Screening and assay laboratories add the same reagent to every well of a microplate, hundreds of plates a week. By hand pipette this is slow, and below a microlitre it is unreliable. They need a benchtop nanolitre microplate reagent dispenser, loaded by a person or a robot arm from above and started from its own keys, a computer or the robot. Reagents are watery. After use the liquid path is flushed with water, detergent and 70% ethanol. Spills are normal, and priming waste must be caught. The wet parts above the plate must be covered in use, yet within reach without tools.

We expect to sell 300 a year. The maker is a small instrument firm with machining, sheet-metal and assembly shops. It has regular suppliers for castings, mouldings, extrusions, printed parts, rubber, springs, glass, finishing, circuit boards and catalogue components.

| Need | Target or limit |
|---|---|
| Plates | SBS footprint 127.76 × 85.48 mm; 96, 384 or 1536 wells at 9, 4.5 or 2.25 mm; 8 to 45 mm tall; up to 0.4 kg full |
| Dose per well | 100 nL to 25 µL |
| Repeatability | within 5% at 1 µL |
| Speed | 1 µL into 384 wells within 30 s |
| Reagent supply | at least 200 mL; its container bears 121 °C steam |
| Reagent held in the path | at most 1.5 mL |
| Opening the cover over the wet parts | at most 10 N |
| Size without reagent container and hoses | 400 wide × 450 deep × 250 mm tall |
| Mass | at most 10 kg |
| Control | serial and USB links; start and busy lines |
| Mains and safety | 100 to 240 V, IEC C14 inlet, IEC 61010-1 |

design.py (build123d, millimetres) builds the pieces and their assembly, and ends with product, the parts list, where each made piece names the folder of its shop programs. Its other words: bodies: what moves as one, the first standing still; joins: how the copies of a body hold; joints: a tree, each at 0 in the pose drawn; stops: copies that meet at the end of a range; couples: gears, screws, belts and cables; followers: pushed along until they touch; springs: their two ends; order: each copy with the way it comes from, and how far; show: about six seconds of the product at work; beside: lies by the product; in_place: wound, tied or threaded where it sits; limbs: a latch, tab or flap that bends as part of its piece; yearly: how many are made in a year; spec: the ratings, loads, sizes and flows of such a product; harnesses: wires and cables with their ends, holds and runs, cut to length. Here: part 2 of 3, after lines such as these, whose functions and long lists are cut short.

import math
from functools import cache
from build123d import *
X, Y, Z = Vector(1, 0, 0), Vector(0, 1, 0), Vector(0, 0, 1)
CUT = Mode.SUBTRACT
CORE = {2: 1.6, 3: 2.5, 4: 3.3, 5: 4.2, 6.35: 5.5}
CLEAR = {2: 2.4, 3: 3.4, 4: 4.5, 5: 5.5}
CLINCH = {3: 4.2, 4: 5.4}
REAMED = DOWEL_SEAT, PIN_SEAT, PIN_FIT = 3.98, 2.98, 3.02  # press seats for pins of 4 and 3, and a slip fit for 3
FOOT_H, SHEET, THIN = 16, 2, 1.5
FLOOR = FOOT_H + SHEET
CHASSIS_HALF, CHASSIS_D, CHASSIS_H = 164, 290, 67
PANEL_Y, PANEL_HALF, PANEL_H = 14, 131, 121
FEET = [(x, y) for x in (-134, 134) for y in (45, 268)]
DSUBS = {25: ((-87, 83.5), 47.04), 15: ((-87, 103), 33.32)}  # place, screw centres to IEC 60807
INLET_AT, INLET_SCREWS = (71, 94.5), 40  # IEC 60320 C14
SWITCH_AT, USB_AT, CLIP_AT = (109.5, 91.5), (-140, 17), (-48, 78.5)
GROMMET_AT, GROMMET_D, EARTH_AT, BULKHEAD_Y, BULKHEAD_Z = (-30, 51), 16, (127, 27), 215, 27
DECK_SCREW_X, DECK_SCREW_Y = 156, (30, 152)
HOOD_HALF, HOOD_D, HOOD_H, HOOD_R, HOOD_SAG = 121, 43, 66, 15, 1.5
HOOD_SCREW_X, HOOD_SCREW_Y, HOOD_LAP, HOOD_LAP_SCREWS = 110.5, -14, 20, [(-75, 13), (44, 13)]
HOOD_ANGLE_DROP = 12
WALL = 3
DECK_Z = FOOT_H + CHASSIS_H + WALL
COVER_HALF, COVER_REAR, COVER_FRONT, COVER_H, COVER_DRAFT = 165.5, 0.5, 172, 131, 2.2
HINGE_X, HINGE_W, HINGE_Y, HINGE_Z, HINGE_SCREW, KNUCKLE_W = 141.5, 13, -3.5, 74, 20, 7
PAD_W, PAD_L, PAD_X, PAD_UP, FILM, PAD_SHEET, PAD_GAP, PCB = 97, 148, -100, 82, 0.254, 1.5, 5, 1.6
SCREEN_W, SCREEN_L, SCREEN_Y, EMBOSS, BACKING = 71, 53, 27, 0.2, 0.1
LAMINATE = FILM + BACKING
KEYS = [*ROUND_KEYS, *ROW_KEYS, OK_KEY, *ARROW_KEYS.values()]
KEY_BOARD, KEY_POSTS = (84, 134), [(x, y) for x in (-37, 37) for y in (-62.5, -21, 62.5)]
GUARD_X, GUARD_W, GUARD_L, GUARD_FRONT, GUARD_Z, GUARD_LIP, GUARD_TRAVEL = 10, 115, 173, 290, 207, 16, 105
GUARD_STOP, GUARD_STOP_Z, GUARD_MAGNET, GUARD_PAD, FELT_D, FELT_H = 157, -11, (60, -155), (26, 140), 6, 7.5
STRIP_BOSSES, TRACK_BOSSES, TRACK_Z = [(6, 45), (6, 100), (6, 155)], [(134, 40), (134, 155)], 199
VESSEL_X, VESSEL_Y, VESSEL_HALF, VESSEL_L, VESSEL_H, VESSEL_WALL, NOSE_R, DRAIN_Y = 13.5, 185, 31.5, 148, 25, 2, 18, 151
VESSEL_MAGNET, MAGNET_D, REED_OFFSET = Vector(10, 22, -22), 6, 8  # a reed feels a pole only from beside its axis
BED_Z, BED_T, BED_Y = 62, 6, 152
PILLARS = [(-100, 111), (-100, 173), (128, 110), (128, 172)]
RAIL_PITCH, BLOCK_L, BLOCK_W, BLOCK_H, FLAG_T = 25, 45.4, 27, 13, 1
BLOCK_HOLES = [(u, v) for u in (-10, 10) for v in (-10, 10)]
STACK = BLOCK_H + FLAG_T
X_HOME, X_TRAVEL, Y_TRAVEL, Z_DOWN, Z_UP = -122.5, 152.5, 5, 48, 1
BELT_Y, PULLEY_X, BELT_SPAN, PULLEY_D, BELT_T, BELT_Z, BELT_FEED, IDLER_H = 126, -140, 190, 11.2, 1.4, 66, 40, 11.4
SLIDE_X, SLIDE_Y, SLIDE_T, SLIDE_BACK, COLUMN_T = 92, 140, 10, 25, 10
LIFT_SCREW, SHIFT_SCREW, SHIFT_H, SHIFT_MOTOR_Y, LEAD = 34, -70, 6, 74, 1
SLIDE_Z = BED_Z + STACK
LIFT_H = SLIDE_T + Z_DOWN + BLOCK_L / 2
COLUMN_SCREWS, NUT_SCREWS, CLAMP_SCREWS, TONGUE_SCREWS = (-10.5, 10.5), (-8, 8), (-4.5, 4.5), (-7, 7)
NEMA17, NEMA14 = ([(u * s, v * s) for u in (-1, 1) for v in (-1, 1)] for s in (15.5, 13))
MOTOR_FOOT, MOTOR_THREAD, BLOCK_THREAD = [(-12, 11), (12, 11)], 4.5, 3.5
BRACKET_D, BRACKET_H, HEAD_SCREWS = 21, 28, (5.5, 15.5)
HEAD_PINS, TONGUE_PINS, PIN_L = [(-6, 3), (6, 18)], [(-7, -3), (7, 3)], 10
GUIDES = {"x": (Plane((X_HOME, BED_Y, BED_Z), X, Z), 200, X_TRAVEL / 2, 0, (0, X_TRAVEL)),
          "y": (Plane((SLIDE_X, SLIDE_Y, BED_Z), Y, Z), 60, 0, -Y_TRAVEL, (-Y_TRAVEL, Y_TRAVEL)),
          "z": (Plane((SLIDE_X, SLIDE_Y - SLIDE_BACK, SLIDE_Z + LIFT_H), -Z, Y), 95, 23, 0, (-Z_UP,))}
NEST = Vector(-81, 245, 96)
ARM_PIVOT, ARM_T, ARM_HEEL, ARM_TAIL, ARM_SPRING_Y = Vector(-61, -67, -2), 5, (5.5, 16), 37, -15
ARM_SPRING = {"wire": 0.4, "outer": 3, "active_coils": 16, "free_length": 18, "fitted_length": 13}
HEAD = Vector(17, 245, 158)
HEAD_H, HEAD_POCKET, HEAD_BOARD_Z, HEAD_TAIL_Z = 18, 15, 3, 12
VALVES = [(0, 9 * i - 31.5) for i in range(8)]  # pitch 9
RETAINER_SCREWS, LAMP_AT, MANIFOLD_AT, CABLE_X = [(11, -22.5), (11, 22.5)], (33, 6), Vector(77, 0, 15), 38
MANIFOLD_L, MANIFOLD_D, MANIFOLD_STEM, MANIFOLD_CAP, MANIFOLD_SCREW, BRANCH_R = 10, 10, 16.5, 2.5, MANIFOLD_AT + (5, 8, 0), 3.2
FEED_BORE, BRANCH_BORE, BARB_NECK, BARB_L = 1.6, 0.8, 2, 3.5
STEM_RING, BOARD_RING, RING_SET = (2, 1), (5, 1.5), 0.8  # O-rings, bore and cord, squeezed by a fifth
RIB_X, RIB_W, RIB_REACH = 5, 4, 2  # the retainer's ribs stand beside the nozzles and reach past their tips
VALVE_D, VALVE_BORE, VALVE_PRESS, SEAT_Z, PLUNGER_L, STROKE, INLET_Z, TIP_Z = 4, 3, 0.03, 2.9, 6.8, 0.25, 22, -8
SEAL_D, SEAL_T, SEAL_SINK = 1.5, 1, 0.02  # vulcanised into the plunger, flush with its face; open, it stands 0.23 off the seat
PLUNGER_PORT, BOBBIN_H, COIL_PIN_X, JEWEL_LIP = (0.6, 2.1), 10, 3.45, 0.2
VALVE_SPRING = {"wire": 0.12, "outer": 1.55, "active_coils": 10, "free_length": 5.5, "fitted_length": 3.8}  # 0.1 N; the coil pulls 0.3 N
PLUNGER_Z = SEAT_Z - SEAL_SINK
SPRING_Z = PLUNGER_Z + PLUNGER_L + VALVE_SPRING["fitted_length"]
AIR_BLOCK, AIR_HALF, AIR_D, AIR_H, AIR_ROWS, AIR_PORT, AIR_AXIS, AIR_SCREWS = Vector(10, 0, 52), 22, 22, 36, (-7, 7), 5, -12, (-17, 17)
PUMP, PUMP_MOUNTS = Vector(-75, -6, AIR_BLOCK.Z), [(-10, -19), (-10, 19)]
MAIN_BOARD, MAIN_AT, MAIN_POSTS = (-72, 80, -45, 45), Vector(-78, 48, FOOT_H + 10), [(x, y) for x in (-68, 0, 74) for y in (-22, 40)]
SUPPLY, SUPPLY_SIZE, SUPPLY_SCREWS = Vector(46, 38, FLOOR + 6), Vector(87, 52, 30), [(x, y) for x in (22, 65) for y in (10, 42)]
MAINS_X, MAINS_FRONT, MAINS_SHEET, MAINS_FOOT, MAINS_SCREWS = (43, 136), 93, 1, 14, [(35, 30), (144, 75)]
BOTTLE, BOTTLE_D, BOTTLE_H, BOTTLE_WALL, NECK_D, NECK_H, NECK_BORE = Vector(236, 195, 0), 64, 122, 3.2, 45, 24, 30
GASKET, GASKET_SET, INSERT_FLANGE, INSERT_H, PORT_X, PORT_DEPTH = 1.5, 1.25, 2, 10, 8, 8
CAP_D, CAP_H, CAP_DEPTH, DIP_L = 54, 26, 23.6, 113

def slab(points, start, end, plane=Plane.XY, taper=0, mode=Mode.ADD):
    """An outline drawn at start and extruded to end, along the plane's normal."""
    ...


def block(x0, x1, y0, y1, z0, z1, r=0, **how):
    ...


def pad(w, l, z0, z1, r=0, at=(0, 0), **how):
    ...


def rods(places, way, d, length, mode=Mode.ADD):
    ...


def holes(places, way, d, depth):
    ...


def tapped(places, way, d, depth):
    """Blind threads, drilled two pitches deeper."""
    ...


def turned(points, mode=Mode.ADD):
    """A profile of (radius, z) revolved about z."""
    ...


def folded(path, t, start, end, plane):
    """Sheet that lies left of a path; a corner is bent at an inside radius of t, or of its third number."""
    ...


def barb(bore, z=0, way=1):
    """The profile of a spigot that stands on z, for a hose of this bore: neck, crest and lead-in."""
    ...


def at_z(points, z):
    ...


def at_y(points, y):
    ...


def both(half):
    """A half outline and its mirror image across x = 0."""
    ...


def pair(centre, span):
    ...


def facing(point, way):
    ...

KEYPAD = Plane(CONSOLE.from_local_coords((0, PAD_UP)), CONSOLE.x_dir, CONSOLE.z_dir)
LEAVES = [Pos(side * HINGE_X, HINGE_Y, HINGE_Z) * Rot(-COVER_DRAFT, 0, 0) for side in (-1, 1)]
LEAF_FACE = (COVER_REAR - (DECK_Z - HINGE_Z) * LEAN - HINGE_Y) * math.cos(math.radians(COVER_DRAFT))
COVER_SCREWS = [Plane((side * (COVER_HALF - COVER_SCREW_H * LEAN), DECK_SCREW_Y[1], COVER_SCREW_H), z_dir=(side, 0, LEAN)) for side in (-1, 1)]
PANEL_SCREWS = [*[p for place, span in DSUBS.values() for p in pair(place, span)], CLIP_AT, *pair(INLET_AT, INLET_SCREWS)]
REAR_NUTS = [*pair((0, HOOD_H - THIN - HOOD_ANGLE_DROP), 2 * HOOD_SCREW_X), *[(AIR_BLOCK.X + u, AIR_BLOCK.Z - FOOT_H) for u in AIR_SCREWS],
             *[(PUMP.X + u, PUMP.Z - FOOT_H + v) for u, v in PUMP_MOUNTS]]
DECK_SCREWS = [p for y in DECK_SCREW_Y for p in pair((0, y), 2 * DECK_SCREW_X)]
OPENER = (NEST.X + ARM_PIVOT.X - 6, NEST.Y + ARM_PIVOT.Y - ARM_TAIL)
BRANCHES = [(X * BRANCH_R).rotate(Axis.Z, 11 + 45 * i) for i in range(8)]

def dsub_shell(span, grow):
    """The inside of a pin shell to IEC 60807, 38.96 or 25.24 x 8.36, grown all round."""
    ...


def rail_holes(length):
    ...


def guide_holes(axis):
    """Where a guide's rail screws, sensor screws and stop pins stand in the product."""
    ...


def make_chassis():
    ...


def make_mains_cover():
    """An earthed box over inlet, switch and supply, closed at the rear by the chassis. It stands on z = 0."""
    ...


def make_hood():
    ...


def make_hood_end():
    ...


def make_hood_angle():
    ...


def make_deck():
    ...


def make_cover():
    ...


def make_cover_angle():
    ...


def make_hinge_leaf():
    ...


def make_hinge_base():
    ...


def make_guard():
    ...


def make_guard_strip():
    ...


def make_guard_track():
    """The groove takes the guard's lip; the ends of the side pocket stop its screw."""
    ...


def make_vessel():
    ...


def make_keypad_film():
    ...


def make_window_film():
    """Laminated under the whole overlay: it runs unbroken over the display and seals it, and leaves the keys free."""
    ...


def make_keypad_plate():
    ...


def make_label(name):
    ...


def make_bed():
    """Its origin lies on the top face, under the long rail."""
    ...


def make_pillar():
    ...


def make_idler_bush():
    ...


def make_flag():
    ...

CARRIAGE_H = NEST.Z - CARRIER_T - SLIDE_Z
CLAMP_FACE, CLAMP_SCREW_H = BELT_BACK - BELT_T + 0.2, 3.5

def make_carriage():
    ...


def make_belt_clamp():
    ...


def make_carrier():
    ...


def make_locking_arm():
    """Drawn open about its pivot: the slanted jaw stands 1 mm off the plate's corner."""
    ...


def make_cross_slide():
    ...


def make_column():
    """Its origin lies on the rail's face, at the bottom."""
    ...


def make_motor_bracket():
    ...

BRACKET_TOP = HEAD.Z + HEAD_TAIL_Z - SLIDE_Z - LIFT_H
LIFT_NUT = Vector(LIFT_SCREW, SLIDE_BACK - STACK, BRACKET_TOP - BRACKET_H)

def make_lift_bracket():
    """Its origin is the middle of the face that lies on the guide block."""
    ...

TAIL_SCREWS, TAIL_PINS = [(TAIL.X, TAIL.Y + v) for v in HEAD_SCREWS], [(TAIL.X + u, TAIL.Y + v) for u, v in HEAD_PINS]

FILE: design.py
def make_head():
    with BuildPart() as part:
        slab([(-8, 40, 4), (67, 40, 4), (67, 23, 4), (48, 23, 4), (48, -9, 4), (77, -9, 4), (77, 8, 4), (93, 8, 4), (93, -116, 2), (62, -116, 2),
              (62, -88, 4), (30, -88), (30, -46, 4), (-8, -46, 4)], 0, HEAD_H)
        block(48, 100, -9, 50, 0, HEAD_TAIL_Z, mode=CUT)
        block(0, 100, -120, -88, 0, HEAD_TAIL_Z, mode=CUT)
        slab([(48, 50), (48, -46, 4), (0, -46), (0, -120), (100, -120), (100, 50)], 0, 6, mode=CUT)
        # room for the valves and their board, and the cable's way out
        block(-5.5, 45.5, -43, 37.5, 0, HEAD_POCKET, 3.5, mode=CUT)
        block(CABLE_X - 6, CABLE_X + 6, -95, -38, 0, HEAD_TAIL_Z, mode=CUT)
        rods(at_z(RETAINER_SCREWS, HEAD_POCKET), -Z, 7, HEAD_POCKET - HEAD_BOARD_Z - PCB)
        tapped(at_z(RETAINER_SCREWS, HEAD_BOARD_Z + PCB), Z, 3, 9)
        holes(at_z(VALVES, HEAD_H), -Z, 2, HEAD_H - HEAD_POCKET)
        holes(at_z(VALVES, HEAD_POCKET), Z, VALVE_D + 0.5, RING_SET * STEM_RING[1])
        holes(at_z(TAIL_SCREWS, HEAD_H), -Z, CLEAR[4], HEAD_H)
        holes(at_z(TAIL_PINS, HEAD_H), -Z, PIN_FIT, HEAD_H)
        holes(at_y([LAMP_AT], 40), -Y, 3.2, 3)
        # tube clips: the rear one opens into the manifold's seat
        block(58, 62, 20, 42, HEAD_H - 3.5, HEAD_H, mode=CUT)
        block(75, 95, -1.6, 1.6, MANIFOLD_AT.Z, HEAD_H, mode=CUT)
        holes([MANIFOLD_AT], X, DOWEL_SEAT, 16)
        holes([MANIFOLD_SCREW], -Y, 3, MANIFOLD_SCREW.Y)
    return part.part


def make_retainer():
    with BuildPart() as part:
        block(-8, 48, -46, 40, -1.5, 0, 4)
        block(-8, 15.5, -38, 38, -4, -1.5, 3)
        for side in (-1, 1):  # a finger meets these ribs before the tips
            pad(RIB_W, 74, TIP_Z - RIB_REACH, -3, 1.5, (side * RIB_X, 0))
        fillet(part.edges().group_by(Axis.Z)[0], 0.8)
        rods(RETAINER_SCREWS, Z, BOARD_RING[0], HEAD_BOARD_Z + PCB)  # posts through the board, which an O-ring presses home
        rods(RETAINER_SCREWS, Z, 8, HEAD_BOARD_Z - RING_SET * BOARD_RING[1])
        holes(VALVES, -Z, 2.5, 4)
        with Locations([Pos(x, y, -4) * Rot(180, 0, 0) for x, y in RETAINER_SCREWS]):
            CounterSinkHole(CLEAR[3] / 2, 3.36, 9, 90)
    return part.part


def make_shield():
    with BuildPart() as part:
        folded([(-6, 0), (25, 0), (25, 22)], 1, -45, 22, Plane.YZ)
        block(-50, -13, -10, 16, 0, 1, 2, mode=CUT)
        holes([(0, v - HEAD_SCREWS[0]) for v in HEAD_SCREWS], Z, CLEAR[4], 1)
    return part.part


def make_lamp_lens():
    with BuildPart() as part:
        turned([(0, -2.8), (1.57, -2.8), (1.57, 0), (3, 0), (3, 2, 1.4), (0, 2)])
    return part.part


def make_manifold():
    """The inlet opens into a flat chamber, which feeds the cap's eight branches alike."""
    seat = (MANIFOLD_D + 0.2) / 2  # the weld's shear joint
    with BuildPart() as part:
        turned([(0, MANIFOLD_L), (seat, MANIFOLD_L), (seat, MANIFOLD_L - 2), (3, 0), (1.97, 0), (1.97, -8), (1.5, -8.5), (1.5, -MANIFOLD_STEM),
                *barb(FEED_BORE, -MANIFOLD_STEM, -1), (0, -MANIFOLD_STEM - BARB_L)])
        for d, depth in ((0.75, MANIFOLD_L + MANIFOLD_STEM + BARB_L), (2, 23.5), (8.4, 0.8)):
            holes([(0, 0, MANIFOLD_L)], -Z, d, depth)
    return part.part


def make_manifold_cap():
    with BuildPart() as part:
        rods([(0, 0, -1.5)], Z, 14, MANIFOLD_CAP + 1.5)
        holes([(0, 0)], -Z, MANIFOLD_D, 1.5)
        holes(BRANCHES, Z, 1.3, MANIFOLD_CAP)
    return part.part


def make_branch_barb():
    """Pressed through the cap from the chamber, up to its head."""
    with BuildPart() as part:
        turned([(0, -0.3), (0.9, -0.3), (0.9, 0), (0.69, 0), (0.69, MANIFOLD_CAP - 0.4), *barb(BRANCH_BORE, MANIFOLD_CAP), (0, MANIFOLD_CAP + BARB_L)])
        holes([(0, 0, -0.3)], Z, 0.7, MANIFOLD_CAP)
        holes([(0, 0)], Z, 0.4, MANIFOLD_CAP + BARB_L)
    return part.part


def nozzle_body(tip):
    plug = (VALVE_BORE + VALVE_PRESS) / 2
    with BuildPart() as part:
        turned([(0, tip), (0.85, tip), (0.85, -5.5), (1.2, -4.5), (1.2, 0), (VALVE_D / 2, 0), (VALVE_D / 2, 1), (plug, 1), (plug, 2.3),
                (plug - 0.2, 2.5), (0.85, 2.5), (0.45, SEAT_Z), (0, SEAT_Z)])
        holes([(0, 0, TIP_Z + JEWEL_LIP + 0.5)], -Z, 1, 1)
        holes([(0, 0, TIP_Z)], Z, 0.85, 9)
        holes([(0, 0, SEAT_Z)], -Z, 0.5, 2)
    return part.part


def make_nozzle():
    with BuildPart() as part:
        add(nozzle_body(TIP_Z))
        add(Pos(0, 0, TIP_Z) * ring(0.8, 1.2, JEWEL_LIP))  # rolled over the jewel
    return part.part


def make_valve_sleeve():
    return ring(VALVE_BORE, VALVE_D, HEAD_POCKET - 2)


def make_valve_core():
    """Its origin is the pole face."""
    pole, plug = PLUNGER_Z + PLUNGER_L + STROKE, (VALVE_BORE + VALVE_PRESS) / 2
    with BuildPart() as part, Locations((0, 0, -pole)):
        turned([(0, pole), (plug - 0.15, pole), (plug, pole + 0.3), (plug, HEAD_POCKET - 1), (VALVE_D / 2, HEAD_POCKET - 1), (VALVE_D / 2, HEAD_POCKET),
                (0.95, HEAD_POCKET), (0.95, HEAD_H), *barb(BRANCH_BORE, INLET_Z - BARB_L), (0, INLET_Z)])
        holes([(0, 0, pole)], Z, 1.8, SPRING_Z - pole)
        holes([(0, 0, pole)], Z, 0.8, HEAD_H - pole)
        holes([(0, 0, INLET_Z)], -Z, 0.4, INLET_Z - HEAD_H)
    return part.part


def plunger_blank():
    with BuildPart() as part:
        turned([(0, 0), (1.1, 0), (1.1, 2.6), (1.46, 3), (1.46, PLUNGER_L), (0, PLUNGER_L)])
    return part.part


def make_plunger():
    with BuildPart() as part:
        add(plunger_blank())
        holes([(0, 0)], Z, SEAL_D, SEAL_T)
        holes([(0, 0, PLUNGER_L)], -Z, 0.8, PLUNGER_L - 1.6)
        holes([(-1.5, 0, PLUNGER_PORT[1])], X, PLUNGER_PORT[0], 3)
    return part.part


def make_valve_seal():
    return ring(0, SEAL_D, SEAL_T)


def make_bobbin():
    """The wire's ends pass two holes of the flange and are wrapped on the pins under it, where a collar keeps room."""
    with BuildPart() as part:
        turned([(2.05, 0), (2.65, 0), (2.65, 0.5), (4.25, 0.5), (4.25, 1.5), (2.65, 1.5), (2.65, BOBBIN_H - 1), (4.25, BOBBIN_H - 1), (4.25, BOBBIN_H), (2.05, BOBBIN_H)])
        holes([(X * COIL_PIN_X).rotate(Axis.Z, angle) for angle in (0, 40, 180, 220)], Z, 0.65, 1.5)
    return part.part


def make_coil():
    return ring(5.3, 8.4, BOBBIN_H - 2.5)


# Air path and bottle

def make_air_block():
    """Its origin is the middle of the face on the chassis. Each valve joins a side of the pump to the vent (-x) or the bottle (+x)."""
    top = AIR_H / 2
    with BuildPart() as part:
        pad(2 * AIR_HALF, AIR_H, 0, AIR_D, 1, plane=Plane.XZ)
        for d, depth in ((CLEAR[3], AIR_D), (6, 1)):
            holes([(u, -AIR_D, 0) for u in AIR_SCREWS], Y, d, depth)
        for z in AIR_ROWS:
            tapped([(-AIR_HALF, AIR_AXIS, z)], X, 5, 6)
            holes([(-AIR_HALF, AIR_AXIS, z)], X, 2.8, AIR_HALF + 1)
            holes([(0, -AIR_D, z), (AIR_PORT, -AIR_D, z)], Y, 1.8, AIR_D + AIR_AXIS)
            holes([(-AIR_PORT, -AIR_D, z)], Y, 1.8, 5)
            tapped([(u, -AIR_D, z) for u in (-10, 10)], Y, 2, 5)
        holes([(-AIR_PORT, 5 - AIR_D, top)], -Z, 2.8, top + 9)
        holes([(AIR_PORT, AIR_AXIS, -top)], Z, 2.8, top + 9)
        tapped([(AIR_PORT, AIR_AXIS, -top)], Z, 5, 6)  # relief valve
        tapped([(AIR_PORT, 0, 0)], -Y, 5, 6)  # to the bottle
        holes([(AIR_PORT, 0, 0)], -Y, 1.8, -AIR_AXIS)
        tapped([(AIR_HALF, AIR_AXIS, AIR_ROWS[0])], -X, 5, 6)  # pressure sensor
        holes([(AIR_HALF, AIR_AXIS, AIR_ROWS[0])], -X, 1.8, AIR_HALF - AIR_PORT)
    return part.part


def bottle_body(inset):
    r, neck, shoulder = BOTTLE_D / 2 - inset, NECK_D / 2 - inset, BOTTLE_H - NECK_H - 2 - 0.6 * inset
    with BuildPart() as part:
        turned([(0, inset), (r, inset, 6 - inset), (r, shoulder - 4, 7 - inset), (neck, shoulder, 1 + inset), (neck, BOTTLE_H - inset, 3.5 - inset), (0, BOTTLE_H - inset)])
        slab(both([(22, inset - 0.5), (12, inset + 1.5)]), -BOTTLE_D, BOTTLE_D, Plane.YZ, mode=CUT)  # room for the base to bulge
    return part.part


def make_bottle():
    with BuildPart() as part:
        add(bottle_body(0))
        add(bottle_body(BOTTLE_WALL), mode=CUT)
        holes([(0, 0, BOTTLE_H)], -Z, NECK_BORE, 5)
        fillet(part.edges(Select.LAST).filter_by(GeomType.CIRCLE).sort_by(Axis.Z)[0], 3)
    return part.part


def make_cap():
    """GL45, open at the top; its origin is the middle of the ceiling."""
    r, top = CAP_D / 2 - 1, CAP_H - CAP_DEPTH
    with BuildPart() as part:
        turned([(NECK_D / 2, -CAP_DEPTH), (r, -CAP_DEPTH), (r - 0.5, top, 2), (17, top), (17, 0), (NECK_D / 2, 0)])
        with PolarLocations(r - 0.5, 24):
            turned([(0, -CAP_DEPTH), (1.5, -CAP_DEPTH), (1.1, -2), (0, -1)])
    return part.part


def make_cap_insert():
    with BuildPart() as part:
        turned([(0, -5), (14, -5), (14.5, -4.5), (14.5, 0), (20.5, 0), (20.5, INSERT_FLANGE), (16.7, INSERT_FLANGE), (16.7, INSERT_H, 1), (0, INSERT_H)])
        ports = at_z(pair((0, 0), 2 * PORT_X), INSERT_H)  # 1/4-28, flat bottom
        holes(ports, -Z, 6.35, PORT_DEPTH - 1.5)
        holes(ports, -Z, CORE[6.35], PORT_DEPTH)
        holes(ports, -Z, 1.2, INSERT_H + 5)
        holes([(-PORT_X, 0, -5)], Z, 2.8, 5)
    return part.part


def make_gasket():
    return ring(NECK_BORE, 41, GASKET)


def make_dip_tube():
    return ring(1, 3, DIP_L)


# Bare boards

def make_main_board():
    with BuildPart() as part:
        block(*MAIN_BOARD, 0, PCB, 2)
        holes(MAIN_POSTS, Z, 3.2, PCB)
    return part.part


def make_key_board():
    with BuildPart() as part:
        pad(*KEY_BOARD, 0, PCB, 2)
        holes(KEY_POSTS, Z, 3.2, PCB)
    return part.part


def make_head_board():
    with BuildPart() as part:
        block(-5, 45, -42, 37, 0, PCB, 3.5)
        holes(RETAINER_SCREWS, Z, BOARD_RING[0] + 0.2, PCB)
        holes(VALVES, Z, VALVE_D + 0.3, PCB)
        holes([p for valve in VALVES for p in pair(valve, 2 * COIL_PIN_X)], Z, 0.8, PCB)
    return part.part


# Bought parts

def ring(bore, outside, height):
    with BuildPart() as part:
        turned([(bore / 2, 0), (outside / 2, 0), (outside / 2, height), (bore / 2, height)])
    return part.part


def make_o_ring(bore, cord):
    return Torus((bore + cord) / 2, cord / 2)


def hexagon(flats, z0, z1, mode=Mode.ADD):
    corner = X * flats / math.sqrt(3)
    slab([tuple(corner.rotate(Axis.Z, 60 * i))[:2] for i in range(6)], z0, z1, mode=mode)


@cache
def make_screw(name):
    kind, size = name.split()
    d, length = map(float, size.lstrip("M").split("x"))
    head, key = {"ISO4762": ([(0.75 * d + 0.45, 0), (0.75 * d + 0.45, d, 0.3), (0, d)], {2: 1.5, 3: 2.5, 4: 3}.get(d)),
                 "ISO7380": ([(0.95 * d, 0), (0.95 * d, 0.1 * d), (0.6 * d, 0.55 * d, 0.4 * d), (0, 0.55 * d)], d / 2 + 0.5),
                 "ISO10642": ([(d / 2, -0.62 * d), (1.12 * d, 0), (0, 0)], 2),
                 "ISO4026": ([(0, 0)], 1.5),
                 "TAPPING": ([(2.75, 0), (2.75, 2.4, 1), (0, 2.4)], 2)}[kind]
    with BuildPart() as part:
        turned([(0, -length), (0.38 * d, -length), (d / 2, 0.12 * d - length), *[(d / 2, 0)] * (kind != "ISO10642"), *head])
        hexagon(key, head[-1][1] - 0.4 * d, head[-1][1], CUT)
    return part.part


def make_nut(d):
    with BuildPart() as part:
        hexagon({3: 5.5, 4: 7, 5: 8}[d], 0, {3: 2.4, 4: 3.2, 5: 4.7}[d])
        holes([(0, 0)], Z, d, d)
    return part.part


def make_lock_nut():
    with BuildPart() as part:
        add(make_nut(3))
        turned([(1.5, 2.4), (2.6, 2.4), (2.2, 4), (1.5, 4)])
    return part.part


def make_clinch_nut(d):
    shank, body = CLINCH[d] / 2, {3: 3.15, 4: 3.95}[d]
    with BuildPart() as part:
        turned([(d / 2, -0.9), (shank, -0.9), (shank, 0), (body, 0), (body, d / 2), (d / 2, d / 2)])
    return part.part


def make_spring(sizes):
    return ring(sizes["outer"] - 2 * sizes["wire"], sizes["outer"], sizes["fitted_length"])


def make_shoulder_screw():
    with BuildPart() as part:
        turned([(0, -4), (1.5, -4), (1.5, 0), (2, 0), (2, ARM_T + 0.1), (3.5, ARM_T + 0.1), (3.5, ARM_T + 1.6), (0, ARM_T + 1.6)])
        hexagon(2, ARM_T, ARM_T + 2, CUT)
    return part.part


def make_rail(length):
    with BuildPart() as part:
        pad(length, 12, 0, 8)
        for side in (-1, 1):
            pad(length, 2, 5, 6.5, at=(0, side * 6), mode=CUT)
        holes(rail_holes(length), Z, 3.5, 8)
        holes(at_z(rail_holes(length), 3.5), Z, 6, 8)
    return part.part


def make_guide_block():
    with BuildPart() as part:
        pad(BLOCK_L, BLOCK_W, 3, BLOCK_H)
        slab(both([(6.03, 0), (6.03, 5.03), (5.03, 5.03), (5.03, 6.47), (6.03, 6.47), (6.03, 8.3)]), -BLOCK_L, BLOCK_L, Plane.YZ, mode=CUT)
        tapped(at_z(BLOCK_HOLES, BLOCK_H), -Z, 3, BLOCK_THREAD)
    return part.part


def make_home_sensor():
    with BuildPart() as part:
        block(-4, 4, 16, 28, 0, 18)
        block(-4, 4, 16, 24, 11.5, 15.5, mode=CUT)
        block(-11, 11, 21, 28, 0, 3, 2)
        holes(pair((0, 24.5), 15), Z, 3.2, 3)
    return part.part


def make_motor(side, length, screws):
    with BuildPart() as part:
        pad(side, side, -length, 0, 5)
        rods([(0, 0)], Z, 22, 2)
        tapped(screws, -Z, 3, MOTOR_THREAD)
        holes([(0, 0, 2)], -Z, 5.06, 20)
    return part.part


def make_motor_shaft():
    with BuildPart() as part:
        rods([(0, 0, -18)], Z, 5, 36)
        block(2, 3, -3, 3, 3, 18, mode=CUT)
    return part.part


def make_lead_screw(length):
    with BuildPart() as part:
        turned([(0, -18), (2.5, -18), (2.5, 2.1), (3, 2.1), (3, length), (0, length)])
    return part.part


def make_lead_nut():
    with BuildPart() as part:
        pad(22, 12, 0, 4, 4)
        rods([(0, 0)], Z, 10, 14)
        holes([(0, 0)], Z, 6, 14)
        holes([(u, 0) for u in NUT_SCREWS], Z, CLEAR[3], 4)
    return part.part


def make_pulley(bore, hub):
    """20 teeth of 2 mm, drawn plain; its origin is the belt's lower edge."""
    with BuildPart() as part:
        turned([(bore / 2, -hub), (8, -hub), (8, -0.3), (PULLEY_D / 2, -0.3), (PULLEY_D / 2, 6.3), (8, 6.3), (8, 7.3), (bore / 2, 7.3)])
        if hub > 5:
            holes([(0, 0, -4)], X, 3, 8)
    return part.part


def make_belt():
    with BuildPart() as part:
        with BuildSketch():
            SlotCenterToCenter(BELT_SPAN, PULLEY_D + 2 * BELT_T)
            SlotCenterToCenter(BELT_SPAN, PULLEY_D, mode=CUT)
        extrude(amount=6)
    return part.part


def make_microplate():  # SBS plate, 96 wells
    with BuildPart() as part:
        pad(127.76, 85.48, 0, 2.41, 3)
        pad(123.5, 81.5, 2.41, 14.35, 2)
        pad(121, 79, 0, 2, 1, mode=CUT)
        holes([p.position + Z * 3.5 for p in GridLocations(9, 9, 12, 8)], Z, 6.9, 11)
    return part.part


def make_foot():
    with BuildPart() as part:
        turned([(2.2, 0), (18, 0), (16, -FOOT_H, 3), (6, -FOOT_H), (6, -6), (2.2, -6)])
    return part.part


def make_dsub(pins):
    span = DSUBS[pins][1]
    with BuildPart() as part:
        pad(span + 6, 12.5, 0, 1, 1.5)
        slab(dsub_shell(span, 0.4), 1, 7)
        slab(dsub_shell(span, 0), 1.2, 7, mode=CUT)
        slab(dsub_shell(span, 0), 0, -5)
        for count, y in ((pins // 2 + 1, 1.42), (pins // 2, -1.42)):
            rods([(2.77 * (i - (count - 1) / 2), y, -8) for i in range(count)], Z, 1, 14.3)
        holes(pair((0, 0), span), Z, 3.1, 1)
    return part.part


INLET_TABS = [(7, -2), (-7, -2), (0, 2)]  # live, neutral, earth
SWITCH_TABS, SWITCH_D = [(u, v) for v in (7, -7) for u in (-5, 5)], 33


def make_inlet():
    with BuildPart() as part:
        pad(27, 20, -17, 2, 4)
        pad(48, 22, -SHEET - 3, -SHEET, 5)
        slab(both([(12.2, -8.1, 2), (12.2, 3.5, 1), (7.6, 8.1, 1)]), -14, 2, mode=CUT)
        for place in INLET_TABS:
            pad(2, 4, -14, -1 + place[1] / 2, at=place)
            pad(0.8, 4.8, -25, -17, at=place)
        holes(pair((0, 0), INLET_SCREWS), -Z, CLEAR[3], 6)
    return part.part


def make_switch():
    with BuildPart() as part:
        pad(25, 30, 0, 2, 1)
        pad(22, 27, 8 - SWITCH_D, 0, 0.5)
        pad(8, 28.2, -SHEET - 2, -SHEET)  # snap ears
        pad(19, 23, -8, 2, mode=CUT)
        holes([(-10.5, 0, -1)], X, 2.06, 21)
        for place in SWITCH_TABS:
            pad(4.8, 0.8, -SWITCH_D, 8 - SWITCH_D, at=place)
    return part.part


def make_rocker():
    with BuildPart() as part:
        slab([(-10, -2), (10, -2), (10, 6.5, 0.6), (0, 4.5, 20), (-10, 6.5, 0.6)], -9.2, 9.2, Plane.YZ)
        rods([(-10.4, 0, 0)], X, 2, 20.8)
    return part.part


def make_supply():
    with BuildPart() as part:
        block(0, SUPPLY_SIZE.X, 0, SUPPLY_SIZE.Y, 0, SUPPLY_SIZE.Z, 2)
        holes(SUPPLY_SCREWS, Z, 3, 5)
    return part.part


def make_pump():
    with BuildPart() as part:
        block(-15, 30, -2, 0, -23, 23)
        block(0, 30, -31, -2, -18, 18, 2)
        rods([(0, -16.5, 0)], -X, 27, 36)
        ports = [(30, AIR_AXIS - PUMP.Y, z) for z in AIR_ROWS]
        rods(ports, X, 3, 7)
        holes(ports, X, 1.6, 7)
        holes(at_y(PUMP_MOUNTS, 0), -Y, CLEAR[3], 2)
    return part.part


def make_pump_mount():
    with BuildPart() as part:
        turned([(0, -6), (1.5, -6), (1.5, 0), (4, 0), (4, 6), (1.5, 6), (1.5, 1), (0, 1)])
    return part.part


def make_air_valve():
    with BuildPart() as part:
        pad(26, 12, 0, 4)
        pad(15, 12, 4, 16, 1)
        holes(pair((0, 0), 20), Z, CLEAR[2], 4)
        holes([(u * AIR_PORT, 0) for u in (-1, 0, 1)], Z, 1.8, 3)
    return part.part


def make_fitting(thread, depth, body, bore):
    """A screwed fitting: its thread, a hexagon, and the profile of what stands on it."""
    with BuildPart() as part:
        rods([(0, 0)], -Z, thread, depth)
        hexagon(8, 0, 3)
        turned([(0, 3), *body, (0, body[-1][1])])
        holes([(0, 0, -depth)], Z, *bore)
    return part.part


BARB = [(1.3, 3), (1.3, 6), (1.6, 6), (1.2, 9)]


def make_bulkhead():
    with BuildPart() as part:
        add(make_fitting(5, 8, BARB, (1.6, 20)))
        turned([(0.8, -8), *[(r, -5 - z) for r, z in BARB], (0.8, -14)])
    return part.part


def make_port_fitting(body):
    """1/4-28; its nose seals on the port's floor."""
    with BuildPart() as part:
        add(make_fitting(6.35, PORT_DEPTH - 1, body, (1.2, 30)))
        turned([(0.6, 1 - PORT_DEPTH), (2.5, 1 - PORT_DEPTH), (2.5, -1 - PORT_DEPTH), (0.6, -1 - PORT_DEPTH)])
    return part.part


def make_inlet_filter():
    with BuildPart() as part:
        turned([(0.5, -4), (3.5, -4), (3.5, 5), (1.46, 5), (1.46, 0), (0.5, 0)])
    return part.part


def make_grommet():
    bore, seat, lip = (GROMMET_D / 2 + u for u in (-1.5, 0, 1.5))
    with BuildPart() as part:
        turned([(bore, -1.5), (lip, -1.5, 1), (lip, 0), (seat, 0), (seat, SHEET), (lip, SHEET), (lip, SHEET + 1.5, 1), (bore, SHEET + 1.5)])
    return part.part


def make_tie_mount():
    with BuildPart() as part:
        pad(10, 10, 0, 1, 1)
        pad(8, 4, 1, 3.5)
        pad(4, 4, 1, 2.5, mode=CUT)
    return part.part


def make_cable_clip():
    with BuildPart() as part:
        block(-4, 9, -4, 4, 0, 2)
        rods([(9, -4, 3)], Y, 6, 8)
        holes([(9, -4, 3)], Y, 3.6, 8)
        holes([(0, 0)], Z, CLEAR[3], 2)
    return part.part


def make_reed_switch():
    with BuildPart() as part:
        pad(6, 20, 0, 4, 1)
    return part.part


def make_display():
    with BuildPart() as part:
        pad(77, 64, 0, PAD_GAP - PAD_SHEET - 0.3)
        pad(SCREEN_W + 1.4, SCREEN_L + 1.4, 0, PAD_GAP, 1)
    return part.part


def make_key_switch():
    with BuildPart() as part:
        pad(6, 6, 0, 3.6)
        holes([(0, 0, 1.75)], Z, 3.56, 2)
    return part.part


# Where things stand

DOWN, TO_REAR, TO_FRONT = Rot(180, 0, 0), Rot(90, 0, 0), Rot(-90, 0, 0)
ON_CHASSIS, ON_DECK, ON_HEAD, ON_NEST, ON_AIR = Pos(0, 0, FOOT_H), Pos(0, 0, DECK_Z), Pos(HEAD), Pos(NEST), Pos(AIR_BLOCK)
ON_PANEL, ON_REAR = Pos(0, PANEL_Y, FOOT_H) * TO_REAR, Pos(0, 0, FOOT_H) * TO_REAR
ON_KEYPAD = ON_DECK * KEYPAD.location
ON_KEYS = ON_KEYPAD * Pos(0, 0, -LAMINATE - PAD_GAP)
ON_GUIDES = [guide[0].location for guide in GUIDES.values()]
ON_CARRIAGE, ON_SLIDE = Pos(X_HOME, BED_Y, SLIDE_Z), Pos(SLIDE_X, SLIDE_Y, SLIDE_Z)
ON_CLAMP = ON_CARRIAGE * Pos(0, CLAMP_FACE, CLAMP_SCREW_H) * TO_REAR
ON_BRACKET = Pos(SLIDE_X, SLIDE_Y - SLIDE_BACK + STACK, SLIDE_Z + LIFT_H)
ON_MOTOR_FOOT = Pos(SLIDE_X + SHIFT_SCREW, SHIFT_MOTOR_Y, BED_Z)
BELT_MOTOR, IDLER = Pos(PULLEY_X, BELT_Y, BED_Z - BED_T), Pos(PULLEY_X + BELT_SPAN, BELT_Y, BED_Z)
PULLEY = Pos(PULLEY_X, BELT_Y, BELT_Z) * Rot(0, 0, -90)
SHIFT_MOTOR, LIFT_MOTOR = ON_MOTOR_FOOT * Pos(0, 0, STACK + SHIFT_H) * TO_FRONT, ON_SLIDE * Pos(LIFT_SCREW, 0)
LEAD_NUTS = [ON_SLIDE * Pos(SHIFT_SCREW, -SLIDE_BACK - COLUMN_T, SHIFT_H) * TO_REAR, ON_BRACKET * Pos(LIFT_NUT - Z * 4)]
ON_VALVES = [ON_HEAD * Pos(*valve) for valve in VALVES]
ON_MANIFOLD = Plane(HEAD + MANIFOLD_AT, Z, -X)
ON_BRANCHES = sorted((ON_MANIFOLD.offset(MANIFOLD_L).location * Pos(p) for p in BRANCHES), key=lambda place: place.position.Y)
ON_GUARD, ON_VESSEL = Pos(GUARD_X, GUARD_FRONT, GUARD_Z), Pos(VESSEL_X, VESSEL_Y, DECK_Z)
ON_INSERT = Pos(BOTTLE + Z * (BOTTLE_H + GASKET_SET))
HOOD_ANGLES = [ON_CHASSIS * Pos(side * HOOD_SCREW_X, 0, HOOD_H - THIN) for side in (-1, 1)]
BULKHEAD = Vector(CHASSIS_HALF, BULKHEAD_Y, FOOT_H + BULKHEAD_Z)
PIVOT = NEST + ARM_PIVOT
ARM_SEAT = PIVOT + (0, ARM_SPRING_Y, ARM_T / 2)
GUARD_SENSOR = Vector(GUARD_X + GUARD_MAGNET[0], GUARD_FRONT + GUARD_MAGNET[1] + REED_OFFSET, DECK_Z + COVER_H - WALL)
VESSEL_SENSOR = Vector(VESSEL_X + VESSEL_MAGNET.X, VESSEL_Y + VESSEL_MAGNET.Y - REED_OFFSET, DECK_Z - VESSEL_H - WALL)
PANEL_WASHERS, PANEL_FLANGES = (0.5, 0, 0.5, 0, 0, 0, 0.8), (1, 1, 1, 1, 2, 3, 3)
PANEL_HEADS = [ON_PANEL * Pos(*p, t) for p, t in zip(PANEL_SCREWS, PANEL_WASHERS)]
TIES = [ON_HEAD * Pos(CABLE_X, -82, HEAD_TAIL_Z) * Rot(180, 0, 90), Pos(-30, 108, BED_Z), Pos(SUPPLY + (22, 12, SUPPLY_SIZE.Z)) * Rot(0, 0, -45),
        *[Pos(x, y, FLOOR) * Rot(0, 0, angle) for x, y, angle in ((20, 64, 0), (40, 147, 60), (-70, 180, -60), (20, 185, 45))]]

if __name__ == "__main__":
    def screws(name, places):
        return [place * make_screw(name) for place in places]

    def many(piece, places):
        return [place * piece for place in places]

    assembly = Compound(children=[
        ON_CHASSIS * make_chassis(),  # Chassis-1
        *many(make_foot(), [ON_CHASSIS * Pos(*p) for p in FEET]),  # Foot
        *screws("ISO4762 M4x10", [ON_CHASSIS * Pos(*p, -6) * DOWN for p in FEET]),  # Foot screw
        *many(make_clinch_nut(4), [Pos(*p, FLOOR) for p in FEET]),  # Foot nut
        ON_CHASSIS * make_hood(),  # Hood-1
        *many(make_hood_end(), [ON_CHASSIS * Pos(side * (HOOD_HALF - THIN / 2), 0) for side in (-1, 1)]),  # Hood end
        *many(make_hood_angle(), HOOD_ANGLES),  # Hood angle
        *screws("ISO4762 M3x6", [p * Pos(0, -SHEET, -HOOD_ANGLE_DROP) * TO_REAR for p in HOOD_ANGLES]),  # Angle screw
        *many(ring(3.2, 9, 0.8), [p * Pos(0, HOOD_SCREW_Y, THIN) for p in HOOD_ANGLES] + [ON_PANEL * Pos(*PANEL_SCREWS[6])]),  # Wide washer
        *many(ring(3.7, 8, 0.5), [ON_PANEL * Pos(x - 0.3, z) for x, z in PANEL_SCREWS[:4:2]]),  # Connector washer
        *many(ring(3.2, 9, 0.8), [ON_DECK * Pos(*p) for p in DECK_SCREWS[:2]] + [IDLER * Pos(0, 0, -BED_T) * DOWN]),  # Inner washer
        *screws("ISO4762 M3x6", [p * Pos(0, HOOD_SCREW_Y, THIN + 0.8) for p in HOOD_ANGLES] + [ON_CHASSIS * Pos(*p, -HOOD_SAG - THIN) * DOWN for p in HOOD_LAP_SCREWS]),  # Hood screw
        *many(make_clinch_nut(3), [ON_CHASSIS * Pos(*p) * DOWN for p in HOOD_LAP_SCREWS]),  # Clinch nut
        *many(make_clinch_nut(3), [ON_REAR * Pos(*p, -SHEET) * DOWN for p in REAR_NUTS]),  # Wall nut
        *many(make_clinch_nut(3), [ON_CHASSIS * Pos(*p, CHASSIS_H - SHEET) * DOWN for p in DECK_SCREWS]),  # Deck nut
        *many(make_clinch_nut(3), [p * Pos(0, HOOD_SCREW_Y, -SHEET) * DOWN for p in HOOD_ANGLES]),  # Hood nut
        ON_PANEL * Pos(*DSUBS[25][0], -SHEET - 1) * make_dsub(25),  # Serial connector-1
        ON_PANEL * Pos(*DSUBS[15][0], -SHEET - 1) * make_dsub(15),  # Remote connector-1
        ON_PANEL * Pos(*INLET_AT) * make_inlet(),  # Mains inlet-1
        *screws("ISO4762 M3x8", PANEL_HEADS[:5]),  # Panel screw
        *screws("ISO4762 M3x10", PANEL_HEADS[5:]),  # Inlet screw

        *many(make_nut(3), [ON_PANEL * Pos(*p, -SHEET - t) * DOWN for p, t in zip(PANEL_SCREWS, PANEL_FLANGES)]),  # Panel nut
        ON_PANEL * Pos(*CLIP_AT, -SHEET) * DOWN * make_cable_clip(),  # Cable clip-1
        ON_PANEL * Pos(*SWITCH_AT) * make_switch(),  # Mains switch-1
        ON_PANEL * Pos(*SWITCH_AT, -1) * Rot(12, 0, 0) * make_rocker(),  # Rocker-1
        ON_PANEL * Pos(4.5, 91.5) * make_label("Rating label"),  # Rating label-1
        ON_PANEL * Pos(-87, 73) * make_label("Serial label"),  # Serial label-1
        ON_REAR * Pos(-141, 7) * make_label("USB label"),  # USB label-1
        ON_CHASSIS * Pos(*EARTH_AT) * ring(0, 4, 12),  # Earth stud-1
        *many(ring(4.3, 8, 0.5), [Pos(*EARTH_AT, FLOOR)] + [Pos(*p, FLOOR + MAINS_SHEET) for p in MAINS_SCREWS]),  # Lock washer
        Pos(*EARTH_AT, FLOOR + 1.3) * make_nut(4),  # Earth nut-1
        Pos(SUPPLY) * make_supply(),  # Power supply-1
        *many(ring(3.2, 7, SUPPLY.Z - FLOOR), [Pos(SUPPLY) * Pos(*p) * DOWN for p in SUPPLY_SCREWS]),  # Supply spacer
        *screws("ISO4762 M3x12", [Pos(SUPPLY.X + u, SUPPLY.Y + v, FOOT_H) * DOWN for u, v in SUPPLY_SCREWS]),  # Supply screw
        Pos(0, 0, FLOOR) * make_mains_cover(),  # Mains cover-1
        *many(make_clinch_nut(4), [ON_CHASSIS * Pos(*p) * DOWN for p in MAINS_SCREWS]),  # Floor nut
        *screws("ISO4762 M4x8", [Pos(*p, FLOOR + MAINS_SHEET + 0.5) for p in MAINS_SCREWS]),  # Mains cover screw
        *many(ring(3, CLINCH[3], 10), [Pos(MAIN_AT) * Pos(*p, -10) for p in MAIN_POSTS]),  # Board standoff
        Pos(MAIN_AT) * make_main_board(),  # Main board-1
        *screws("ISO4762 M3x6", [Pos(MAIN_AT) * Pos(*p, PCB) for p in MAIN_POSTS]),  # Board screw

        *many(make_pump_mount(), [Pos(PUMP.X + u, 0, PUMP.Z + v) * TO_REAR for u, v in PUMP_MOUNTS]),  # Pump mount
        Pos(PUMP) * make_pump(),  # Air pump-1
        *screws("ISO4762 M3x6", [Pos(PUMP) * Pos(u, -2, v) * TO_REAR for u, v in PUMP_MOUNTS]),  # Pump screw
        ON_AIR * make_air_block(),  # Air block-1
        *screws("ISO4762 M3x25", [ON_AIR * Pos(u, 1 - AIR_D) * TO_REAR for u in AIR_SCREWS]),  # Air block screw
        *many(make_air_valve(), [ON_AIR * Pos(0, -AIR_D, z) * TO_REAR for z in AIR_ROWS]),  # Air valve
        *screws("ISO4762 M2x8", [ON_AIR * Pos(u, -AIR_D - 4, z) * TO_REAR for z in AIR_ROWS for u in (-10, 10)]),  # Air valve screw
        *many(make_fitting(5, 4, BARB, (1.6, 20)), [ON_AIR * facing((-AIR_HALF, AIR_AXIS, z), -X) for z in AIR_ROWS] + [ON_AIR * Pos(AIR_PORT, 0) * TO_FRONT]),  # Hose barb
        ON_AIR * Pos(AIR_PORT, AIR_AXIS, -AIR_H / 2) * DOWN * make_fitting(5, 4, [(3.8, 3), (3.8, 14)], (1.6, 6)),  # Relief valve-1
        ON_AIR * facing((AIR_HALF, AIR_AXIS, AIR_ROWS[0]), X) * make_fitting(5, 4, [(4.5, 3), (4.5, 16)], (1.6, 6)),  # Pressure sensor-1
        ON_REAR * Pos(*GROMMET_AT, -SHEET) * make_grommet(),  # Grommet-1
        facing(BULKHEAD, X) * make_bulkhead(),  # Air outlet-1
        facing(BULKHEAD - X * SHEET, -X) * make_nut(5),  # Outlet nut-1
        *many(make_tie_mount(), TIES),  # Tie mount

        *many(make_pillar(), [Pos(*p, FLOOR) for p in PILLARS]),  # Pillar
        *screws("ISO4762 M4x10", [ON_CHASSIS * Pos(*p) * DOWN for p in PILLARS]),  # Pillar screw
        Pos(0, BED_Y, BED_Z) * make_bed(),  # Bed-1
        *screws("ISO4762 M4x14", [Pos(*p, BED_Z) for p in PILLARS]),  # Bed screw
        ON_GUIDES[0] * Pos(GUIDES["x"][2], 0) * make_rail(GUIDES["x"][1]),  # Carrier rail-1
        ON_GUIDES[1] * Pos(GUIDES["y"][2], 0) * make_rail(GUIDES["y"][1]),  # Shift rail-1
        ON_GUIDES[2] * Pos(GUIDES["z"][2], 0) * make_rail(GUIDES["z"][1]),  # Lift rail-1
        *many(make_guide_block(), ON_GUIDES),  # Guide block
        *screws("ISO4762 M3x8", [facing(p, GUIDES[a][0].z_dir) * Pos(0, 0, 3.5) for a in GUIDES for p in guide_holes(a)[0]]),  # Rail screw
        *many(ring(0, 4, 14), [facing(p, GUIDES[a][0].z_dir) * Pos(0, 0, -BED_T) for a in GUIDES for p in guide_holes(a)[2]]),  # Stop pin
        *many(make_home_sensor(), [plane.location * Pos(u, 0) for plane, _, _, u, _ in GUIDES.values()]),  # Home sensor
        *screws("ISO4762 M3x8", [facing(p, GUIDES[a][0].z_dir) * Pos(0, 0, 3) for a in GUIDES for p in guide_holes(a)[1]]),  # Sensor screw
        *many(make_flag(), [p * Pos(0, 0, BLOCK_H) for p in ON_GUIDES]),  # Flag
        BELT_MOTOR * make_motor(42, 34, NEMA17),  # Belt motor-1
        BELT_MOTOR * Rot(PULLEY.orientation) * make_motor_shaft(),  # Belt motor shaft-1
        *screws("ISO4762 M3x8", [BELT_MOTOR * Pos(*p, 4) for p in NEMA17] + [LIFT_MOTOR * Pos(*p, 4) for p in NEMA14]),  # Motor screw
        PULLEY * make_pulley(5, 7.5),  # Pulley-1
        PULLEY * facing((7, 0, -4), X) * make_screw("ISO4026 M3x5"),  # Set screw-1
        IDLER * make_idler_bush(),  # Idler bush-1
        Pos(PULLEY_X + BELT_SPAN, BELT_Y, BELT_Z) * make_pulley(5, 1.3),  # Idler-1
        IDLER * Pos(0, 0, IDLER_H) * make_screw("ISO7380 M3x25"),  # Idler screw-1
        IDLER * Pos(0, 0, -BED_T - 0.8) * DOWN * make_lock_nut(),  # Idler nut-1
        Pos(PULLEY_X + BELT_SPAN / 2, BELT_Y, BELT_Z) * make_belt(),  # Belt-1
        ON_CARRIAGE * make_carriage(),  # Carriage-1
        *screws("ISO4762 M3x8", [on * Pos(*p, 4) for on in (ON_CARRIAGE, ON_SLIDE) for p in BLOCK_HOLES]),  # Block screw
        ON_CLAMP * make_belt_clamp(),  # Belt clamp-1
        *screws("ISO4762 M3x8", [ON_CLAMP * Pos(u, 0, SHEET) for u in CLAMP_SCREWS]),  # Clamp screw
        ON_NEST * make_carrier(),  # Plate carrier-1
        *screws("ISO4762 M4x14", [Pos(X_HOME, BED_Y + v, NEST.Z) for v in TONGUE_SCREWS]),  # Carrier screw
        Pos(PIVOT) * make_locking_arm(),  # Locking arm-1
        Pos(PIVOT) * make_shoulder_screw(),  # Pivot screw-1
        facing(ARM_SEAT, X) * make_spring(ARM_SPRING),  # Arm spring-1
        Pos(*OPENER, BED_Z - BED_T) * ring(0, 4, 45),  # Opener pin-1
        ON_NEST * make_microplate(),  # Microplate-1
        ON_SLIDE * make_cross_slide(),  # Cross slide-1
        ON_SLIDE * Pos(0, -SLIDE_BACK) * make_column(),  # Column-1
        *screws("ISO4762 M4x16", [ON_SLIDE * Pos(u, -SLIDE_BACK - COLUMN_T, SLIDE_T / 2) * TO_REAR for u in COLUMN_SCREWS]),  # Column screw
        ON_MOTOR_FOOT * make_motor_bracket(),  # Motor bracket-1
        *many(make_motor(35, 28, NEMA14), [SHIFT_MOTOR, LIFT_MOTOR]),  # Screw motor
        *screws("ISO4762 M3x6", [SHIFT_MOTOR * Pos(*p, SHEET) for p in NEMA14]),  # Shift motor screw
        *screws("ISO7380 M3x8", [ON_MOTOR_FOOT * Pos(*p, SHEET) for p in MOTOR_FOOT]),  # Bracket screw
        SHIFT_MOTOR * make_lead_screw(38),  # Shift lead screw-1
        LIFT_MOTOR * make_lead_screw(80),  # Lift lead screw-1
        *many(make_lead_nut(), LEAD_NUTS),  # Lead nut
        *screws("ISO4762 M3x10", [on * Pos(u, 0) for on in (LEAD_NUTS[0] * Pos(0, 0, 4), LEAD_NUTS[1] * DOWN) for u in NUT_SCREWS]),  # Flange screw
        ON_BRACKET * make_lift_bracket(),  # Lift bracket-1
        *screws("ISO4762 M3x25", [ON_BRACKET * Pos(p) * TO_FRONT for p in at_y(BLOCK_HOLES, BRACKET_D)]),  # Lift bracket screw

        *many(ring(0, 3, PIN_L), [ON_CARRIAGE * Pos(*p, CARRIAGE_H - 6) for p in TONGUE_PINS] + [ON_BRACKET * Pos(*p, BRACKET_TOP - 6) for p in HEAD_PINS]),  # Dowel
        ON_HEAD * make_head(),  # Head-1
        ON_HEAD * Pos(*TAIL_SCREWS[0], HEAD_H) * make_shield(),  # Splash shield-1
        *screws("ISO4762 M4x16", [ON_HEAD * Pos(*p, HEAD_H + 1) for p in TAIL_SCREWS]),  # Head screw
        ON_HEAD * make_retainer(),  # Valve retainer-1
        *screws("ISO10642 M3x16", [ON_HEAD * Pos(*p, -4) * DOWN for p in RETAINER_SCREWS]),  # Retainer screw
        ON_HEAD * Pos(0, 0, HEAD_BOARD_Z) * make_head_board(),  # Head board-1
        *many(make_o_ring(*BOARD_RING), [ON_HEAD * Pos(*p, HEAD_BOARD_Z - RING_SET * BOARD_RING[1] / 2) for p in RETAINER_SCREWS]),  # Board O-ring
        *many(make_o_ring(*STEM_RING), [p * Pos(0, 0, HEAD_POCKET + RING_SET * STEM_RING[1] / 2) for p in ON_VALVES]),  # Stem O-ring
        ON_HEAD * Pos(LAMP_AT[0], 40, LAMP_AT[1]) * TO_FRONT * make_lamp_lens(),  # Lamp lens-1
        ON_HEAD * Pos(12, 40, 8) * TO_FRONT * make_label("Lamp label"),  # Lamp label-1
        ON_MANIFOLD.location * make_manifold(),  # Manifold-1
        ON_MANIFOLD.offset(MANIFOLD_L).location * make_manifold_cap(),  # Manifold cap-1
        *many(make_branch_barb(), ON_BRANCHES),  # Branch barb
        ON_HEAD * facing(MANIFOLD_SCREW - Y * 0.03, Y) * make_screw("ISO4026 M3x6"),  # Manifold screw-1
        *many(make_nozzle(), ON_VALVES),  # Nozzle
        *many(ring(0.08, 1, 0.5), [p * Pos(0, 0, TIP_Z + JEWEL_LIP) for p in ON_VALVES]),  # Orifice jewel
        *many(make_valve_sleeve(), [p * Pos(0, 0, 1) for p in ON_VALVES]),  # Valve sleeve
        *many(make_valve_core(), [p * Pos(0, 0, PLUNGER_Z + PLUNGER_L + STROKE) for p in ON_VALVES]),  # Valve core
        *many(make_plunger(), [p * Pos(0, 0, PLUNGER_Z) for p in ON_VALVES]),  # Plunger
        *many(make_valve_seal(), [p * Pos(0, 0, PLUNGER_Z - 0.2) for p in ON_VALVES]),  # Valve seal
        *many(make_spring(VALVE_SPRING), [p * Pos(0, 0, PLUNGER_Z + PLUNGER_L) for p in ON_VALVES]),  # Valve spring
        *many(make_bobbin(), [p * Pos(0, 0, HEAD_BOARD_Z + PCB) for p in ON_VALVES]),  # Bobbin
        *many(make_coil(), [p * Pos(0, 0, HEAD_BOARD_Z + PCB + 1.5) for p in ON_VALVES]),  # Valve coil
        *many(ring(0, 0.6, 4.5), [p * Pos(u, 0, HEAD_BOARD_Z + PCB - 3) for p in ON_VALVES for u in (-COIL_PIN_X, COIL_PIN_X)]),  # Coil pin

        ON_DECK * make_deck(),  # Deck-1
        *many(make_cover_angle(), [ON_DECK * Pos(side * DECK_SCREW_X, DECK_SCREW_Y[1]) * Rot(0, 0, 90 - 90 * side) for side in (-1, 1)]),  # Cover angle
        *screws("ISO4762 M3x8", [ON_DECK * Pos(*p, z) for p, z in zip(DECK_SCREWS, (0.8, 0.8, THIN, THIN))]),  # Deck screw
        *many(make_clinch_nut(3), [ON_DECK * p.offset(-WALL - THIN).location * DOWN for p in COVER_SCREWS]),  # Cover nut
        ON_VESSEL * make_vessel(),  # Priming vessel-1
        *many(ring(0, MAGNET_D, 3), [ON_VESSEL * Pos(VESSEL_MAGNET), ON_GUARD * Pos(*GUARD_MAGNET, -WALL - 3)]),  # Magnet
        *many(make_reed_switch(), [Pos(VESSEL_SENSOR) * DOWN, Pos(GUARD_SENSOR) * DOWN]),  # Reed switch
        ON_DECK * make_cover(),  # Cover-1
        *screws("ISO7380 M3x6", [ON_DECK * p.location for p in COVER_SCREWS]),  # Cover screw
        *many(make_hinge_base(), [Pos(p.position) for p in LEAVES]),  # Hinge base
        *screws("ISO4762 M3x6", [Pos(p.position.X + u, SHEET, HINGE_Z - 6.5) * TO_FRONT for p in LEAVES for u in (-3.3, 3.3)]),  # Hinge screw
        *many(make_hinge_leaf(), LEAVES),  # Hinge leaf
        *many(ring(0, 3, 12), [facing(p.position - X * 6, X) for p in LEAVES]),  # Hinge pin
        *screws("ISO4762 M3x12", [p * Pos(0, -1.5, HINGE_SCREW) * TO_REAR for p in LEAVES]),  # Leaf screw
        *many(ring(3.2, 9, 0.8), [p * Pos(0, LEAF_FACE + WALL, HINGE_SCREW) * TO_FRONT for p in LEAVES]),  # Leaf washer
        *many(make_nut(3), [p * Pos(0, LEAF_FACE + WALL + 0.8, HINGE_SCREW) * TO_FRONT for p in LEAVES]),  # Leaf nut
        ON_GUARD * make_guard(),  # Guard-1
        Pos(*GUARD_PAD, GUARD_SENSOR.Z) * DOWN * ring(0, FELT_D, FELT_H),  # Felt pad-1
        ON_GUARD * facing((GUARD_W + 0.2, -GUARD_STOP, GUARD_STOP_Z), X) * make_screw("TAPPING 2.9x6.5"),  # Guard stop screw-1
        Pos(*STRIP_BOSSES[0], GUARD_Z - WALL) * make_guard_strip(),  # Guard strip-1
        Pos(*TRACK_BOSSES[0], TRACK_Z) * make_guard_track(),  # Guard track-1
        *screws("TAPPING 2.9x13", [Pos(*p, GUARD_Z - WALL - 5) * DOWN for p in STRIP_BOSSES]),  # Strip screw
        *screws("TAPPING 2.9x19", [Pos(*p, TRACK_Z - 11) * DOWN for p in TRACK_BOSSES]),  # Track screw
        ON_KEYPAD * make_keypad_film(),  # Keypad overlay-1
        ON_KEYPAD * Pos(0, 0, -LAMINATE) * make_window_film(),  # Window film-1
        ON_KEYPAD * Pos(0, 0, -LAMINATE) * make_keypad_plate(),  # Keypad plate-1
        *many(ring(3, CLINCH[3], PAD_GAP), [ON_KEYPAD * Pos(*p, -LAMINATE) * DOWN for p in KEY_POSTS]),  # Keypad standoff
        ON_KEYS * Pos(0, 0, -PCB) * make_key_board(),  # Key board-1
        *screws("ISO4762 M3x6", [ON_KEYS * Pos(*p, -PCB) * DOWN for p in KEY_POSTS]),  # Key board screw
        ON_KEYS * Pos(0, SCREEN_Y) * make_display(),  # Display-1
        ON_KEYS * Pos(*KEYS[0]) * make_key_switch(),  # Start switch-1
        ON_KEYS * Pos(*KEYS[0], 2) * ring(0, 3.5, 3),  # Start button-1

        Pos(BOTTLE) * make_bottle(),  # Bottle-1
        ON_INSERT * Pos(0, 0, -GASKET) * make_gasket(),  # Gasket-1
